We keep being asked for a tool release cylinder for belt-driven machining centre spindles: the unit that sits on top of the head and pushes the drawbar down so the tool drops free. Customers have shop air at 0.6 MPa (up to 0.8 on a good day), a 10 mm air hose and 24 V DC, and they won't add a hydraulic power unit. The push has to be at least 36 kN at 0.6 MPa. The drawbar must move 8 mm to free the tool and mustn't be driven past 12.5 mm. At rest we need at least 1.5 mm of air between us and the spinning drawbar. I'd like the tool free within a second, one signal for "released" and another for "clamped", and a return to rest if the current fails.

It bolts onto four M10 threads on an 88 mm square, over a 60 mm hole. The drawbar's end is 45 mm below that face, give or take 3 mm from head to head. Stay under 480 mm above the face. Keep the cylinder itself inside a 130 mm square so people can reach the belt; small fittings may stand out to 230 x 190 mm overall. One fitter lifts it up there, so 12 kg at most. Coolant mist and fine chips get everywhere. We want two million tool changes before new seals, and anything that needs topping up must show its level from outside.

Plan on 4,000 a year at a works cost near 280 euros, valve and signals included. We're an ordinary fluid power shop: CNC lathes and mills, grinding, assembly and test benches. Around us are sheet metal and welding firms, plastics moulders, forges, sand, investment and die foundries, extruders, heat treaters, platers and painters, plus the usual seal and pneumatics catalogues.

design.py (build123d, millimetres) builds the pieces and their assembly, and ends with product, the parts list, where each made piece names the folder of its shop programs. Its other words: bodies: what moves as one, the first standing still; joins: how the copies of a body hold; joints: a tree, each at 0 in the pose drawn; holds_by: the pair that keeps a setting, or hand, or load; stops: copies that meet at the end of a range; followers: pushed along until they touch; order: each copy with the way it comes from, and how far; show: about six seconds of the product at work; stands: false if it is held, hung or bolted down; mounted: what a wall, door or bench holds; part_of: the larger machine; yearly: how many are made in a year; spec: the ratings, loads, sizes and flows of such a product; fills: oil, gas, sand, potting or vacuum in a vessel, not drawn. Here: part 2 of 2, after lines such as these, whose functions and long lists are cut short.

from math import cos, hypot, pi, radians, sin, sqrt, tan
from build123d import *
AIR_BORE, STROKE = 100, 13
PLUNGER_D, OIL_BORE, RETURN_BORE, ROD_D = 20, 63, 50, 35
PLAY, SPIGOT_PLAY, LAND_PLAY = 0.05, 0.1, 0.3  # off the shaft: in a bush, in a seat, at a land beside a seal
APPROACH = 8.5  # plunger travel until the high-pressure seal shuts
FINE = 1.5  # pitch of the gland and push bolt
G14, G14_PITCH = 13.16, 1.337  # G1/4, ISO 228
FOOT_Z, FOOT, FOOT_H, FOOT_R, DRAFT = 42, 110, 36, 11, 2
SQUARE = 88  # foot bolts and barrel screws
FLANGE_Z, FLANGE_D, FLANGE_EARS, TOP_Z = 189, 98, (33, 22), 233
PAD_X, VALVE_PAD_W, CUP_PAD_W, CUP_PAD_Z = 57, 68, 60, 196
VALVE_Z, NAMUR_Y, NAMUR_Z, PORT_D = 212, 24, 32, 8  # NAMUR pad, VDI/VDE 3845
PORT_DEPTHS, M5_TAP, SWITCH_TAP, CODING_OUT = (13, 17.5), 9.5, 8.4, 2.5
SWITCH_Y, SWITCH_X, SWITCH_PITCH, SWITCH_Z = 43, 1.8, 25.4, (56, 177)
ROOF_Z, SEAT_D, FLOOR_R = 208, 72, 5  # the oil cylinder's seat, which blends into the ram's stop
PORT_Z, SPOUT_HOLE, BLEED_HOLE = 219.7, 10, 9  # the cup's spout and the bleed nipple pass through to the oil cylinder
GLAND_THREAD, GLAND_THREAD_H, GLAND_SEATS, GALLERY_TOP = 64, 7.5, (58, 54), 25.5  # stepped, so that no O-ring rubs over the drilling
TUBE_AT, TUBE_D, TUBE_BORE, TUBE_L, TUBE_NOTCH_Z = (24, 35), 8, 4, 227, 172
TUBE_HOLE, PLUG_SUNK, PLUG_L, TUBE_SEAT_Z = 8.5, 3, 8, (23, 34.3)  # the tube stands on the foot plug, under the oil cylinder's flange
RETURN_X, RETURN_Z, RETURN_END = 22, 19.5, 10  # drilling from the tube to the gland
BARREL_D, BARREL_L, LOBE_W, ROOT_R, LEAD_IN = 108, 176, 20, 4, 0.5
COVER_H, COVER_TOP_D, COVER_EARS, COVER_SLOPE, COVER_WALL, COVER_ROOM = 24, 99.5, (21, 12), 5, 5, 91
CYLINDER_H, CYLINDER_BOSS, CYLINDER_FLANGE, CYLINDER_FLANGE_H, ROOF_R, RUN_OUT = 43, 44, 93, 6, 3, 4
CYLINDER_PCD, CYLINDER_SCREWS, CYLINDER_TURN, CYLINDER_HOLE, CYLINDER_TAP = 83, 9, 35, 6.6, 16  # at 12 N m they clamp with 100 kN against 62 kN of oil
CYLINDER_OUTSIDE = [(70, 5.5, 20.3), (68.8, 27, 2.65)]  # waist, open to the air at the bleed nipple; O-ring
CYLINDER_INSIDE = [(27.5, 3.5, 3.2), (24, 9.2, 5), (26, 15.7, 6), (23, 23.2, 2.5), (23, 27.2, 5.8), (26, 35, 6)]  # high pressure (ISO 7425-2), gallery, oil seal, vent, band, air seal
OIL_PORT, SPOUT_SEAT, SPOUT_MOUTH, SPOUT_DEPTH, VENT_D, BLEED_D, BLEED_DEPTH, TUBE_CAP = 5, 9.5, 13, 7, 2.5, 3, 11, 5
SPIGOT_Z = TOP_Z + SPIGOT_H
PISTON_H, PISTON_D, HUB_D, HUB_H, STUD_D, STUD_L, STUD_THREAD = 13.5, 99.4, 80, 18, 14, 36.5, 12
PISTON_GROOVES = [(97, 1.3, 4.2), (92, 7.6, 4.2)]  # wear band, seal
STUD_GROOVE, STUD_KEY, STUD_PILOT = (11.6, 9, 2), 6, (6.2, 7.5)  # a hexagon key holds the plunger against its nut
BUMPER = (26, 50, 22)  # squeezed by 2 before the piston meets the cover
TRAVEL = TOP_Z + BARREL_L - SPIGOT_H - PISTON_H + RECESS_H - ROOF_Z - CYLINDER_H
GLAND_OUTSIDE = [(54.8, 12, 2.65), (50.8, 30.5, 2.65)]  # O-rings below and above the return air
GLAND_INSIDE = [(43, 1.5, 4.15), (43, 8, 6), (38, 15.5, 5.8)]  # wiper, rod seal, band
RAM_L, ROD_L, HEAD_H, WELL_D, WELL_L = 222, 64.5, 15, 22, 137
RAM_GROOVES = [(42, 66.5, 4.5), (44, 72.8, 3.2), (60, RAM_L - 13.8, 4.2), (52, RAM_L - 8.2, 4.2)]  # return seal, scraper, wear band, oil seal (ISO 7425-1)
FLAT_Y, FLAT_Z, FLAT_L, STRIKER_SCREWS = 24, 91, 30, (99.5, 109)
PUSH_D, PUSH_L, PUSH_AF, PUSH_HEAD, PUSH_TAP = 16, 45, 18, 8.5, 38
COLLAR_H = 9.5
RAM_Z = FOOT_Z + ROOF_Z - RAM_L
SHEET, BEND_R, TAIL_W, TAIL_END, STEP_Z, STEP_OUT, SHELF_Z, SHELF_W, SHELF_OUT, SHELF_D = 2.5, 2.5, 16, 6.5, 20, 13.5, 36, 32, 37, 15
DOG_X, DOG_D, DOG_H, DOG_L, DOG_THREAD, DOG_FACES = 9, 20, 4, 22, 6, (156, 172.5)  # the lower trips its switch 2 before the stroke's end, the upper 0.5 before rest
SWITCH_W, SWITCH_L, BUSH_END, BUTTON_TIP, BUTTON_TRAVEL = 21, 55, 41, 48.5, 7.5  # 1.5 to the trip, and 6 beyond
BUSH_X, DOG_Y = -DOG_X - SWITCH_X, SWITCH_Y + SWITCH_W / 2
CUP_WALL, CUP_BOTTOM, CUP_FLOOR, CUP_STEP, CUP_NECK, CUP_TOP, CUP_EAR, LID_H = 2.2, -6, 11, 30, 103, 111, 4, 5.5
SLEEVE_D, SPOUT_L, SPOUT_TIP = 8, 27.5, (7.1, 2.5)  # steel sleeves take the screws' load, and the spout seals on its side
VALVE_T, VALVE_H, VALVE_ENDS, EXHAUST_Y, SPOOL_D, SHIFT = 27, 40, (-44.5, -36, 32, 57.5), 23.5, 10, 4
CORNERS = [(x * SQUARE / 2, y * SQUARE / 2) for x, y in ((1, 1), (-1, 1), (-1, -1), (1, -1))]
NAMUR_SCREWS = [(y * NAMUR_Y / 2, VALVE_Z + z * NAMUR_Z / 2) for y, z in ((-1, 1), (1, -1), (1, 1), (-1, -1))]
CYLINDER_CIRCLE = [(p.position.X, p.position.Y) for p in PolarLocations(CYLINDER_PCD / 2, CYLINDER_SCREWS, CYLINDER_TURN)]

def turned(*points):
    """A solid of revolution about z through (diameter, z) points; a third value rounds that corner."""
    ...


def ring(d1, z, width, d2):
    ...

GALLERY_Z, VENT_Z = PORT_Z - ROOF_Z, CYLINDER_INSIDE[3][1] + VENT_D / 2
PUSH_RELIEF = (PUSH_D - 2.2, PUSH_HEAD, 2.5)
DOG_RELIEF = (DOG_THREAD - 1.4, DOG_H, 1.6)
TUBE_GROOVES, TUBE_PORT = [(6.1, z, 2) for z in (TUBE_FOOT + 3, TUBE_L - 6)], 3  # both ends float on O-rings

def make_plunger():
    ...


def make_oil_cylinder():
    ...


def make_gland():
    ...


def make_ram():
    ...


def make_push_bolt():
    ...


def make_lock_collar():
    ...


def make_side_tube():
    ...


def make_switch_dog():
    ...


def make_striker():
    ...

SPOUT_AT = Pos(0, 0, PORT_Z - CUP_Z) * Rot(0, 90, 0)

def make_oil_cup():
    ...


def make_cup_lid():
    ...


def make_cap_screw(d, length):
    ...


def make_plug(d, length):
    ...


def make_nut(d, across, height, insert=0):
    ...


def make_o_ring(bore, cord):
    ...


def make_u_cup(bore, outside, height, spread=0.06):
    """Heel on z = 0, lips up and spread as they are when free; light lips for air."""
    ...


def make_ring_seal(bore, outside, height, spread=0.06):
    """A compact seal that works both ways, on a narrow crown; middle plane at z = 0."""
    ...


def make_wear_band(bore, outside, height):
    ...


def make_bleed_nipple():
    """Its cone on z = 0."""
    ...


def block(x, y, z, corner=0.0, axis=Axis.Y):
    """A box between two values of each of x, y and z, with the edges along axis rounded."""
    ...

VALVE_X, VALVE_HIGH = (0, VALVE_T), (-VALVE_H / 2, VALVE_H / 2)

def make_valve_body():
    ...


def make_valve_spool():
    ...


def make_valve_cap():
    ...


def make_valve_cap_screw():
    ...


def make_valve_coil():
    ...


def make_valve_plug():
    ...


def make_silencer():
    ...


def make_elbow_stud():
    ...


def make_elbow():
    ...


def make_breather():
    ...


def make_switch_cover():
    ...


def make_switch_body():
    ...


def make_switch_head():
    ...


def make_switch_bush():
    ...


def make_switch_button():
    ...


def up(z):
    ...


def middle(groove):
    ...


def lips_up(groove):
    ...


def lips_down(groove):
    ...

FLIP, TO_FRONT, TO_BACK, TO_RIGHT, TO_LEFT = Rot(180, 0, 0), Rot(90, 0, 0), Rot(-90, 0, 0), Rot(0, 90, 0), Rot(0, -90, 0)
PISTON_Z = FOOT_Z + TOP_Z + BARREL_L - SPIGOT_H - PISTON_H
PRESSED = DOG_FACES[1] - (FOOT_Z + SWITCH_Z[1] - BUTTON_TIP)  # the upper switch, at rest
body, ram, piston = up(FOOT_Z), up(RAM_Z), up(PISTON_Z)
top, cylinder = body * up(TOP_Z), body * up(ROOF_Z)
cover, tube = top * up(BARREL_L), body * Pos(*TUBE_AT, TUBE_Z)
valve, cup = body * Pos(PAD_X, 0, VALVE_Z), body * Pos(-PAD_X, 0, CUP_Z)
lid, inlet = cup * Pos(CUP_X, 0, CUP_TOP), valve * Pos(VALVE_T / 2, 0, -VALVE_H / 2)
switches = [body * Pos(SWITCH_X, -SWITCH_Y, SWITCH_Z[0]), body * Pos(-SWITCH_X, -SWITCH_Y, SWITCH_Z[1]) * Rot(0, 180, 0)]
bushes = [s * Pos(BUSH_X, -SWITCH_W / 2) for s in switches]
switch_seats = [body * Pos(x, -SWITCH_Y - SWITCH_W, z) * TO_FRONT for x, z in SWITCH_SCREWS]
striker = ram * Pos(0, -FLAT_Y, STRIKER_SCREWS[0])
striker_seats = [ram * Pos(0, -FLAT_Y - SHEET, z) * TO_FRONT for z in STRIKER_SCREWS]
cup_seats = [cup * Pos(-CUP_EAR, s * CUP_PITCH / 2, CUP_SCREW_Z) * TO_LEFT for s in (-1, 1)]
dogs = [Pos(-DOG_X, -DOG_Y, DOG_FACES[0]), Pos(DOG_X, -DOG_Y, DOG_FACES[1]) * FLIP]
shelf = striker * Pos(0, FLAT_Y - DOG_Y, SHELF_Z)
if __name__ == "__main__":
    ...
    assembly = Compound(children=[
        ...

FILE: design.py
        piston * middle(PISTON_GROOVES[1]) * make_ring_seal(92, AIR_BORE, 4),  # Piston seal-1
        piston * up(PISTON_GROOVES[0][1] + 0.1) * make_wear_band(97, AIR_BORE - 2 * SPIGOT_PLAY, 4),  # Piston band-1
        piston * make_plunger(),  # Plunger-1
        piston * middle(STUD_GROOVE) * make_o_ring(11.2, 1.5),  # Stud O-ring-1
        piston * up(HUB_H) * ring(13, 0, 2.5, 24),  # Piston washer-1
        piston * up(HUB_H + 2.5) * make_nut(STUD_THREAD, 18, 10.8, 3.6),  # Piston nut-1
        piston * ring(BUMPER[0], HUB_H, BUMPER[2], BUMPER[1]),  # Bumper-1
        cylinder * make_oil_cylinder(),  # Oil cylinder-1
        *[body * Pos(*c, SPIGOT_Z + CYLINDER_FLANGE_H) * make_cap_screw(6, 20) for c in CYLINDER_CIRCLE],  # Cylinder screw
        cylinder * middle(CYLINDER_OUTSIDE[1]) * make_o_ring(68, 2),  # Cylinder O-ring-1
        cylinder * middle(CYLINDER_INSIDE[0]) * make_ring_seal(PLUNGER_D, 27.5, 3, 0.1),  # High-pressure seal-1
        *[cylinder * p * make_u_cup(PLUNGER_D, 26, 5.5, 0.09) for p in (lips_down(CYLINDER_INSIDE[2]), lips_up(CYLINDER_INSIDE[5]))],  # Plunger seal
        cylinder * up(CYLINDER_INSIDE[4][1] + 0.1) * make_wear_band(PLUNGER_D, 23, 5.6),  # Plunger band-1
        cylinder * Pos(0, SEAT_D / 2 - BLEED_DEPTH - 0.3 * (6.8 - BLEED_D), GALLERY_Z) * TO_BACK * make_bleed_nipple(),  # Bleed screw-1
        ram * make_ram(),  # Ram-1
        ram * lips_down(RAM_GROOVES[0]) * make_u_cup(42, RETURN_BORE, 4),  # Return seal-1
        ram * up(RAM_GROOVES[1][1] + 0.1) * turned((44, 0), (RETURN_BORE - 1, 0), (RETURN_BORE, 2.5), (RETURN_BORE, 3), (44, 3)),  # Scraper-1
        ram * up(RAM_GROOVES[2][1] + 0.1) * make_wear_band(60, OIL_BORE - PLAY, 4),  # Ram band-1
        ram * middle(RAM_GROOVES[3]) * make_ring_seal(52, OIL_BORE, 4),  # Oil seal-1
        body * make_gland(),  # Gland-1
        body * middle(GLAND_OUTSIDE[0]) * make_o_ring(54, 2),  # Gland O-ring-1
        body * middle(GLAND_OUTSIDE[1]) * make_o_ring(50, 2),  # Gland upper O-ring-1
        body * lips_down(GLAND_INSIDE[0]) * make_u_cup(ROD_D, 43, 4),  # Wiper-1
        body * lips_up(GLAND_INSIDE[1]) * make_u_cup(ROD_D, 43, 5.5),  # Rod seal-1
        body * up(GLAND_INSIDE[2][1] + 0.1) * make_wear_band(ROD_D, 38, 5.6),  # Rod band-1
        Rot(0, 0, 30) * make_push_bolt(),  # Push bolt-1
        ram * up(-COLLAR_H) * Rot(0, 0, 70) * make_lock_collar(),  # Lock collar-1
        tube * make_side_tube(),  # Side tube-1
        *[tube * middle(groove) * make_o_ring(6, 1.5) for groove in TUBE_GROOVES],  # Tube O-ring
        body * Pos(*TUBE_AT, PLUG_SUNK) * FLIP * make_plug(10, PLUG_L),  # Foot plug-1
        body * Pos(RETURN_X, FOOT / 2 - 1, RETURN_Z) * TO_BACK * make_plug(6, 6),  # Drilling plug-1
        striker * make_striker(),  # Striker-1
        *[p * up(1.7) * make_cap_screw(4, 10) for p in striker_seats],  # Striker screw
        *[p * ring(4.3, 0, 0.8, 9) for p in striker_seats + switch_seats],  # Washer M4
        *[p * make_switch_dog() for p in dogs],  # Switch dog
        *[shelf * p * make_nut(DOG_THREAD, 10, 3) for p in (Pos(-DOG_X, 0, SHEET), Pos(DOG_X, 0, -3))],  # Dog lock nut
        *[p * up(DOG_L - 5.2) * make_nut(DOG_THREAD, 10, 5.2) for p in dogs],  # Dog end nut
        *[p * make_switch_body() for p in switches],  # Switch body
        *[p * make_switch_cover() for p in switches],  # Switch cover
        *[p * make_switch_head() for p in switches],  # Switch head
        *[p * Pos(1.2 + x, -SWITCH_W, 17) * TO_FRONT * turned((0, 0), (4, 0), (3, 0.7), (0, 0.7)) for p in switches for x in (-23, 23)],  # Switch rivet
        *[p * make_switch_bush() for p in bushes],  # Switch bush
        *[p * up(-z) * make_switch_button() for p, z in zip(bushes, (0, PRESSED))],  # Switch button
        *[p * up(0.8) * ring(4.1, 0, 0.9, 7.6) for p in striker_seats + switch_seats],  # Spring washer
        *[p * up(1.7) * make_cap_screw(4, 30) for p in switch_seats],  # Switch screw
        valve * make_valve_body(),  # Valve body-1
        valve * make_valve_spool(),  # Valve spool-1
        valve * make_valve_cap(),  # Valve cap-1
        *[valve * Pos(x, VALVE_ENDS[0] + 3, z) * TO_FRONT * make_valve_cap_screw() for x, z in ((6, 14), (VALVE_T - 6, -14))],  # Valve cap screw
        valve * block(VALVE_X, VALVE_ENDS[2:], VALVE_HIGH, 1.5),  # Valve pilot-1
        valve * Pos(VALVE_T / 2, 48, VALVE_H / 2) * ring(7, 0, 4, 0),  # Valve override-1
        valve * make_valve_coil(),  # Valve coil-1
        valve * make_valve_plug(),  # Valve plug-1
        *[valve * Pos(0.75, s * NAMUR_Y / 2) * TO_RIGHT * make_o_ring(16, 2) for s in (-1, 1)],  # Valve O-ring
        *[body * Pos(PAD_X + VALVE_T - 5, y, z) * TO_RIGHT * make_cap_screw(5, 30) for y, z in NAMUR_SCREWS[:2]],  # Valve screw
        body * Pos(PAD_X + CODING_OUT, *NAMUR_SCREWS[2]) * TO_RIGHT * make_plug(5, 10),  # Coding stud-1
        *[inlet * Pos(0, s * EXHAUST_Y) * make_silencer() for s in (-1, 1)],  # Silencer
        inlet * make_elbow_stud(),  # Elbow stud-1
        inlet * up(-19.5) * Rot(0, 0, 33) * make_elbow(),  # Elbow-1
        cup * make_oil_cup(),  # Oil cup-1
        cup * SPOUT_AT * up(SPOUT_L - SPOUT_TIP[1] + 0.75) * make_o_ring(7, 1.5),  # Cup O-ring-1
        *[p * ring(5.5, -CUP_EAR, CUP_EAR, SLEEVE_D) for p in cup_seats],  # Cup sleeve
        *[p * ring(5.3, 0, 1, 10) for p in cup_seats],  # Washer M5
        *[p * up(1) * make_cap_screw(5, 12) for p in cup_seats],  # Cup screw
        lid * make_cup_lid(),  # Cup lid-1
        lid * up(LID_H + 1.5) * make_breather(),  # Breather-1
    ])

VALVE = "5/2 NAMUR solenoid valve G1/4, spring return, 0.15 to 0.8 MPa, coil 24 V DC 3 W with plug, IP65"
SWITCH = "plunger limit switch 250 V 10 A, change-over, screws at 25.4"
ELBOW = "push-in elbow G1/4 for 10 mm tube"
GREY = "#626366 paint"


def made(name, material, finish, *threads):
    return name, {"folder": name.lower().replace(" ", "_"), "material": material, "finish": finish, "threads": list(threads)}


def bought(name, sold_as, finish=None, material=None, *threads, **more):
    given = {"bought": sold_as, "finish": finish, "material": material, "threads": list(threads), **more}
    return name, {key: value for key, value in given.items() if value}


def thread(male, d, pitch, start, end, x=0, y=0):
    return {"male": male, "d": d, "pitch": pitch, "from": [x, y, start], "to": [x, y, end]}


def copies(name, count):
    return [f"{name}-{k + 1}" for k in range(count)]


def put(*names, way=(0, 0, 1), travel=60):
    return {"put": list(names), "from": list(way), "travel": travel}


def sprung(*names):
    """Seals and split bands are stretched or folded into their grooves."""
    return {"put": list(names), "in_place": "opened"}


def setting(body, at, axis, pitch, back, on, nut, seat, **more):
    """A setting screw on the ram, with its travels back and on, and the lock nut that jams it against seat."""
    both, turn = {"type": "screw", "at": at, "axis": axis, "pitch": pitch}, 360 / pitch
    return [{"name": body + " setting", "on": "ram", "moves": body, **both, "range": [-back * turn, on * turn], "after": {body + " lock": back * turn}, "holds_by": [nut, seat], **more},
            {"name": body + " lock", "on": body, "moves": body + " nut", **both, "range": [0, back * turn], "holds_by": [nut, seat]}]


def switch(k):
    return [f"Switch {part}-{k}" for part in ("body", "cover", "head", "bush", "button")] + [f"Switch rivet-{2 * k - 1}", f"Switch rivet-{2 * k}"]


DOWN, FRONT, BACK, RIGHT, LEFT = (0, 0, -1), (0, -1, 0), (0, 1, 0), (1, 0, 0), (-1, 0, 0)
RATIO = (OIL_BORE / PLUNGER_D) ** 2  # of the ram's force to the piston's, and of the piston's travel to the ram's
SEALED, AIR_FORCE, THRUST = STROKE * RATIO, 0.6 * pi * AIR_BORE ** 2 / 4, 44000
INLET = [PAD_X + VALVE_T / 2 + 24 * cos(radians(33)), 24 * sin(radians(33)), FOOT_Z + VALVE_Z - VALVE_H / 2 - 19.5]

product = {
    "name": "Spindle tool release cylinder",
    "yearly": 4000,
    "part_of": "machining centre",
    "stands": False,
    "mounted": ["Body-1"],
    "pieces": dict([
        made("Body", "aluminium A356", GREY, thread(False, GLAND_THREAD, FINE, 0, GLAND_THREAD_H)),  # body and cover leave the foundry solution treated and aged to T6
        made("Barrel", "aluminium 6063-T6", "white paint"),
        made("Cover", "aluminium A356", GREY),
        made("Air piston", "aluminium 6061-T6", "aluminium"),
        made("Plunger", "alloy steel 42CrMo4", "chrome"),
        made("Oil cylinder", "alloy steel 42CrMo4", "blackened steel"),
        made("Ram", "alloy steel 42CrMo4", "chrome", thread(False, PUSH_D, FINE, 0, PUSH_TAP)),
        made("Gland", "aluminium 6061-T6", "aluminium", thread(True, GLAND_THREAD, FINE, 0, GLAND_THREAD_H)),
        made("Push bolt", "alloy steel 42CrMo4", "steel", thread(True, PUSH_D, FINE, PUSH_HEAD + PUSH_RELIEF[2], PUSH_HEAD + PUSH_L)),
        made("Lock collar", "steel C45", "blackened steel", thread(False, PUSH_D, FINE, 0, COLLAR_H)),
        made("Side tube", "stainless steel 304", "stainless steel"),
        made("Striker", "structural steel S355", "nickel", *[thread(False, DOG_THREAD, 1, SHELF_Z, SHELF_Z + SHEET, s * DOG_X, FLAT_Y - DOG_Y) for s in (-1, 1)]),
        made("Switch dog", "free-cutting steel 11SMnPb30", "nickel", thread(True, DOG_THREAD, 1, DOG_H + DOG_RELIEF[2], DOG_L)),
        made("Oil cup", "PP", "#e8e4dc plastic"),  # translucent, so that the level shows
        made("Cup lid", "PP", "#e8e4dc plastic", thread(False, G14, G14_PITCH, -1, LID_H + 1.5)),
        bought("Rating label", "self-adhesive foil label 55 x 56", "aluminium", "aluminium 1050-H14", flexible=True),
        bought("Barrel screw", "ISO4762 M8x25", "blackened steel"),
        bought("Cylinder screw", "ISO4762 M6x20", "blackened steel"),  # class 12.9
        bought("Striker screw", "ISO4762 M4x10", "stainless steel"),
        bought("Switch screw", "ISO4762 M4x30", "stainless steel"),
        bought("Valve screw", "ISO4762 M5x30", "stainless steel"),
        bought("Cup screw", "ISO4762 M5x12", "stainless steel"),
        bought("Washer M4", "ISO7089 M4"),
        bought("Washer M5", "ISO7089 M5"),
        bought("Spring washer", "spring lock washer DIN 127 M4", "steel", "spring steel"),
        bought("Piston washer", "ISO7089 M12"),
        bought("Piston nut", "ISO7040 M12"),
        bought("Dog lock nut", "ISO4035 M6"),
        bought("Dog end nut", "ISO4032 M6"),
        bought("Foot plug", "parallel sealing plug M10x1, pre-coated", "steel", "steel C45", thread(True, 10, 1, 0, -8)),
        bought("Drilling plug", "sealing plug M6, pre-coated", "steel", "steel C45", thread(True, 6, 1, 0, -6)),
        bought("Bleed screw", "bleed nipple M8, 42 long", "zinc steel", "steel C45", thread(True, 8, 1.25, 5, 14)),
        bought("Coding stud", "ISO4026 M5x10"),  # NAMUR: the valve goes on one way only
        bought("Cup sleeve", "spacer sleeve 8 x 5.5 x 4", "zinc steel", "free-cutting steel 11SMnPb30"),
        bought("Bumper", "rubber buffer ring 50 x 26 x 22", "black rubber", "rubber NBR"),
        *[bought(name, "ORING " + size, "black rubber", "rubber NBR") for name, size in (
            ("Barrel O-ring", "96x2"), ("Duct O-ring", "9x1.5"), ("Stud O-ring", "11.2x1.5"), ("Cylinder O-ring", "68x2"), ("Gland O-ring", "54x2"), ("Gland upper O-ring", "50x2"),
            ("Tube O-ring", "6x1.5"), ("Valve O-ring", "16x2"), ("Cup O-ring", "7x1.5"))],
        *[bought(name, "low-friction pneumatic " + sold_as, "black rubber", "rubber NBR") for name, sold_as in (
            ("Piston seal", "double-acting piston seal 100 x 92 x 4"), ("Return seal", "U-cup piston seal 50 x 42 x 4"), ("Rod seal", "U-cup rod seal 35 x 43 x 5.5"), ("Wiper", "wiper seal 35 x 43 x 4"))],
        *[bought(name, sold_as, "#2f62b5 rubber", "rubber PU") for name, sold_as in (
            ("High-pressure seal", "energised rod seal for a groove 20 x 27.5 x 3.2, 40 MPa"), ("Plunger seal", "U-cup rod seal 20 x 26 x 5.5"),
            ("Oil seal", "energised piston seal for a groove 63 x 52 x 4.2, 40 MPa"))],
        bought("Scraper", "piston scraper ring 50 x 44 x 3", "white plastic", "PTFE", flexible=True),  # keeps what falls in at the window off the return seal
        *[bought(name, "split wear band " + size, "white plastic", "acetal (POM)", flexible=True) for name, size in (
            ("Piston band", "100 x 97 x 4"), ("Plunger band", "23 x 20 x 5.6"), ("Ram band", "63 x 60 x 4"), ("Rod band", "38 x 35 x 5.6"))],
        bought("Switch body", SWITCH, "#27408b plastic", "PBT-GF30 V0"),
        bought("Switch cover", SWITCH, "black plastic", "PVC"),
        bought("Switch head", SWITCH, "#8a847c paint", "steel DC01"),
        bought("Switch rivet", SWITCH, "brass", "brass C260"),
        bought("Switch bush", SWITCH, "nickel", "brass C360"),
        bought("Switch button", SWITCH, "nickel", "stainless steel 303"),
        bought("Valve body", VALVE, "#f2efe8 paint", "aluminium 6061-T6", *[thread(False, G14, G14_PITCH, -VALVE_H / 2, 10 - VALVE_H / 2, VALVE_T / 2, y) for y in (-EXHAUST_Y, 0, EXHAUST_Y)]),
        bought("Valve spool", VALVE, "aluminium", "aluminium 6061-T6"),
        bought("Valve cap", VALVE, "black plastic", "PA6-GF30"),
        bought("Valve cap screw", VALVE, "zinc steel", "steel C45"),
        bought("Valve pilot", VALVE, "black plastic", "PA6-GF30"),
        bought("Valve override", VALVE, "#e8333f plastic", "acetal (POM)"),
        bought("Valve coil", VALVE, "black plastic", "PBT-GF30 V0", grams=60),
        bought("Valve plug", VALVE, "#21140f plastic", "PC V0"),
        bought("Silencer", "sintered bronze silencer G1/4", "brass", "sintered bronze", thread(True, G14, G14_PITCH, 0, 8)),
        bought("Elbow stud", ELBOW, "nickel", "brass C360", thread(True, G14, G14_PITCH, 0, 8)),
        bought("Elbow", ELBOW, "black plastic", "PBT-GF30"),
        bought("Breather", "filler breather plug G1/4", "brass", "brass C360", thread(True, G14, G14_PITCH, 0, -7))]),
    "bodies": {
        "frame": ["Body-1"],
        "air piston": ["Air piston-1", "Plunger-1", "Piston band-1", "Stud O-ring-1", "Piston washer-1", "Piston nut-1", "Piston seal-1", "Bumper-1"],
        "ram": ["Ram-1", "Return seal-1", "Scraper-1", "Ram band-1", "Oil seal-1", "Striker-1", *[copy for name in ("Striker screw", "Washer M4", "Spring washer") for copy in copies(name, 2)]],
        "push bolt": ["Push bolt-1"], "push bolt nut": ["Lock collar-1"],
        "lower dog": ["Switch dog-1", "Dog end nut-1"], "lower dog nut": ["Dog lock nut-1"],
        "upper dog": ["Switch dog-2", "Dog end nut-2"], "upper dog nut": ["Dog lock nut-2"],
        "spool": ["Valve spool-1"],
        "lower button": ["Switch button-1"],
        "upper button": ["Switch button-2"]},
    "joins": [["Rating label-1", "Barrel-1", "glue"], ["Bumper-1", "Air piston-1", "glue"], ["Cup lid-1", "Oil cup-1", "weld"],
              ["Elbow-1", "Elbow stud-1", "crimp"],  # as sold it swivels on its stud
              *[[f"Dog end nut-{k}", f"Switch dog-{k}", "glue"] for k in (1, 2)]],  # thread-locked, as the head that sets the dog
    "joints": [
        # Air holds piston and ram at either end, and without air their seals do.
        {"name": "piston", "type": "slide", "on": "frame", "moves": "air piston", "at": [0, 0, PISTON_Z], "axis": DOWN, "range": [0, TRAVEL], "holds_by": ["Piston seal-1", "Barrel-1"]},
        {"name": "push", "type": "slide", "on": "frame", "moves": "ram", "at": [0, 0, RAM_Z], "axis": DOWN, "range": [0, STROKE], "holds_by": ["Oil seal-1", "Oil cylinder-1"]},
        *setting("push bolt", [0, 0, RAM_Z], DOWN, FINE, RAM_Z - COLLAR_H - PUSH_HEAD, PUSH_L, "Lock collar-1", "Ram-1", comes_out=True),
        *setting("lower dog", [-DOG_X, -DOG_Y, DOG_FACES[0]], [0, 0, 1], 1, 3.8, 3.5, "Dog lock nut-1", "Striker-1"),
        *setting("upper dog", [DOG_X, -DOG_Y, DOG_FACES[1]], DOWN, 1, 4.5, 2.5, "Dog lock nut-2", "Striker-1"),
        {"name": "valve", "type": "slide", "on": "frame", "moves": "spool", "at": [PAD_X + VALVE_T / 2, 0, FOOT_Z + VALVE_Z], "axis": FRONT, "range": [0, SHIFT], "holds_by": "load"},
        {"name": "released", "type": "slide", "on": "frame", "moves": "lower button", "at": [-DOG_X, -DOG_Y, FOOT_Z + SWITCH_Z[0] + BUSH_END], "axis": DOWN, "range": [0, BUTTON_TRAVEL]},
        {"name": "clamped", "type": "slide", "on": "frame", "moves": "upper button", "at": [DOG_X, -DOG_Y, FOOT_Z + SWITCH_Z[1] - BUSH_END], "axis": [0, 0, 1], "range": [-PRESSED, BUTTON_TRAVEL - PRESSED]}],
    "stops": [{"joint": "piston", "at": 0, "between": ["Air piston-1", "Cover-1"]}, {"joint": "piston", "at": TRAVEL, "between": ["Air piston-1", "Oil cylinder-1"]},  # reached only when oil is short
              {"joint": "push", "at": 0, "between": ["Ram-1", "Oil cylinder-1"]}, {"joint": "push", "at": STROKE, "between": ["Ram-1", "Body-1"]}],
    "followers": [{"joint": "released", "between": ["Switch button-1", "Switch dog-1"], "toward": -1}, {"joint": "clamped", "between": ["Switch button-2", "Switch dog-2"], "toward": -1}],
    "fills": [{"in": "Oil cup-1", "of": "mineral oil ISO VG32", "litres": 0.12}, {"in": "Ram-1", "of": "mineral oil ISO VG32", "litres": 0.05}],
    "order": [
        put("Body-1"),
        {"group": "ram", "steps": [put("Ram-1"), sprung("Return seal-1", "Scraper-1", "Ram band-1", "Oil seal-1")]},
        put("@ram", travel=260),
        {"group": "gland", "steps": [put("Gland-1"), sprung("Wiper-1", "Rod seal-1", "Rod band-1", "Gland O-ring-1", "Gland upper O-ring-1")]},
        put("@gland", way=DOWN, travel=90),
        put("Foot plug-1", way=DOWN), put("Drilling plug-1", way=BACK),
        {"group": "tube", "steps": [put("Side tube-1"), sprung(*copies("Tube O-ring", 2))]},
        put("@tube", travel=240),
        {"group": "oil cylinder", "steps": [put("Oil cylinder-1"), sprung("High-pressure seal-1", *copies("Plunger seal", 2), "Plunger band-1", "Cylinder O-ring-1")]},
        put("@oil cylinder", travel=70), put(*copies("Cylinder screw", CYLINDER_SCREWS)), put("Bleed screw-1", way=BACK),
        sprung("Barrel O-ring-1"), put("Duct O-ring-1"),
        put("Barrel-1"), *[{"put": [f"Barrel screw-{k + 1}"], "path": [[0, 0, -70], [x, -y, 0]]} for k, (x, y) in enumerate(CORNERS)],
        {"group": "piston", "steps": [put("Plunger-1"), sprung("Stud O-ring-1"), put("Air piston-1"), put("Piston washer-1"), put("Piston nut-1"), put("Bumper-1"), sprung("Piston band-1", "Piston seal-1")]},
        put("@piston", travel=220),
        {"group": "cover", "steps": [put("Cover-1"), sprung("Barrel O-ring-2"), put("Duct O-ring-2", way=DOWN)]},
        put("@cover"), put(*copies("Barrel screw", 8)[4:]),
        {"group": "striker", "steps": [put("Striker-1"), put("Switch dog-1", way=DOWN, travel=20), put("Switch dog-2"), put("Dog lock nut-1"), put("Dog lock nut-2", way=DOWN, travel=14),
                                       put("Dog end nut-1"), put("Dog end nut-2", way=DOWN, travel=8)]},
        put("@striker", way=FRONT), put(*copies("Washer M4", 2), way=FRONT), put(*copies("Spring washer", 2), way=FRONT), put(*copies("Striker screw", 2), way=FRONT),
        put(*switch(1), way=FRONT), put(*switch(2), way=FRONT),
        put(*copies("Washer M4", 6)[2:], way=FRONT), put(*copies("Spring washer", 6)[2:], way=FRONT), put(*copies("Switch screw", 4), way=FRONT),
        {"group": "valve", "steps": [put(*[f"Valve {part}-1" for part in ("body", "spool", "cap", "pilot", "override", "coil", "plug")], *copies("Valve cap screw", 2)),
                                     put(*copies("Silencer", 2), way=DOWN), put("Elbow stud-1", "Elbow-1", way=DOWN), put(*copies("Valve O-ring", 2), way=LEFT)]},
        put("Coding stud-1", way=RIGHT), put("@valve", way=RIGHT), put(*copies("Valve screw", 2), way=RIGHT),
        {"group": "cup", "steps": [put("Oil cup-1"), put("Cup lid-1"), put(*copies("Cup sleeve", 2), "Cup O-ring-1", way=RIGHT)]},
        put("@cup", way=LEFT), put(*copies("Washer M5", 2), way=LEFT), put(*copies("Cup screw", 2), way=LEFT), put("Breather-1"),
        {"group": "pusher", "steps": [put("Push bolt-1"), put("Lock collar-1")]},
        put("@pusher", way=DOWN), put("Rating label-1", way=FRONT)],  # filling and bleeding follow
    "show": [{"move": {"valve": SHIFT}, "seconds": 0.4}, {"move": {"piston": APPROACH}, "seconds": 0.2}, {"move": {"piston": APPROACH + SEALED, "push": STROKE}, "seconds": 2.2},
             {"move": {"valve": 0}, "seconds": 0.8}, {"move": {"piston": APPROACH, "push": 0}, "seconds": 2.2}, {"move": {"piston": 0}, "seconds": 0.2}],
    "spec": {
        "size": [None, None, FOOT_Z + TOP_Z + BARREL_L + COVER_H], "volts": 24, "watts": 3,
        "mates": [["Body-1", "NAMUR pad", [PAD_X, 0, FOOT_Z + VALVE_Z], RIGHT], ["Body-1", f"holes {SQUARE}"], ["Elbow-1", "push-in 10"]],
        "work": [{"drive": "piston", "by": "fluid", "out": "piston", "travel": TRAVEL, "newtons": round(THRUST / RATIO), "rated": round(AIR_FORCE)},  # air drives the plunger
                 {"drive": "push", "by": "fluid", "out": "push", "travel": STROKE, "newtons": THRUST, "rated": round(AIR_FORCE * RATIO)}],
        "loads": [{"on": "Push bolt-1", "newtons": THRUST, "way": [0, 0, 1], "at": [0, 0, 0]}, {"in": "Barrel-1", "bar": 8}, {"in": "Oil cylinder-1", "bar": 200}],
        "flows": [
            {"of": "air", "bar": 8, "in": INLET, "out": [35, 0, PISTON_Z + HUB_H + 10], "open": {"valve": SHIFT}, "shut": {"valve": 0}, "bore": 5},
            {"of": "air", "bar": 8, "in": INLET, "out": [25, 0, PISTON_Z - 50], "open": {"valve": 0}, "shut": {"valve": SHIFT}, "bore": 5},
            {"of": "air", "bar": 8, "in": INLET, "out": [21, 0, RAM_Z + ROD_L - 9], "open": {"valve": 0}, "shut": {"valve": SHIFT}},
            {"of": "oil", "bar": 0.1, "in": [-PAD_X - 20, 0, FOOT_Z + PORT_Z], "out": [0, 0, RAM_Z + RAM_L - WELL_L + 1], "open": {"piston": 0}, "shut": {"piston": 2 * APPROACH}}]}}
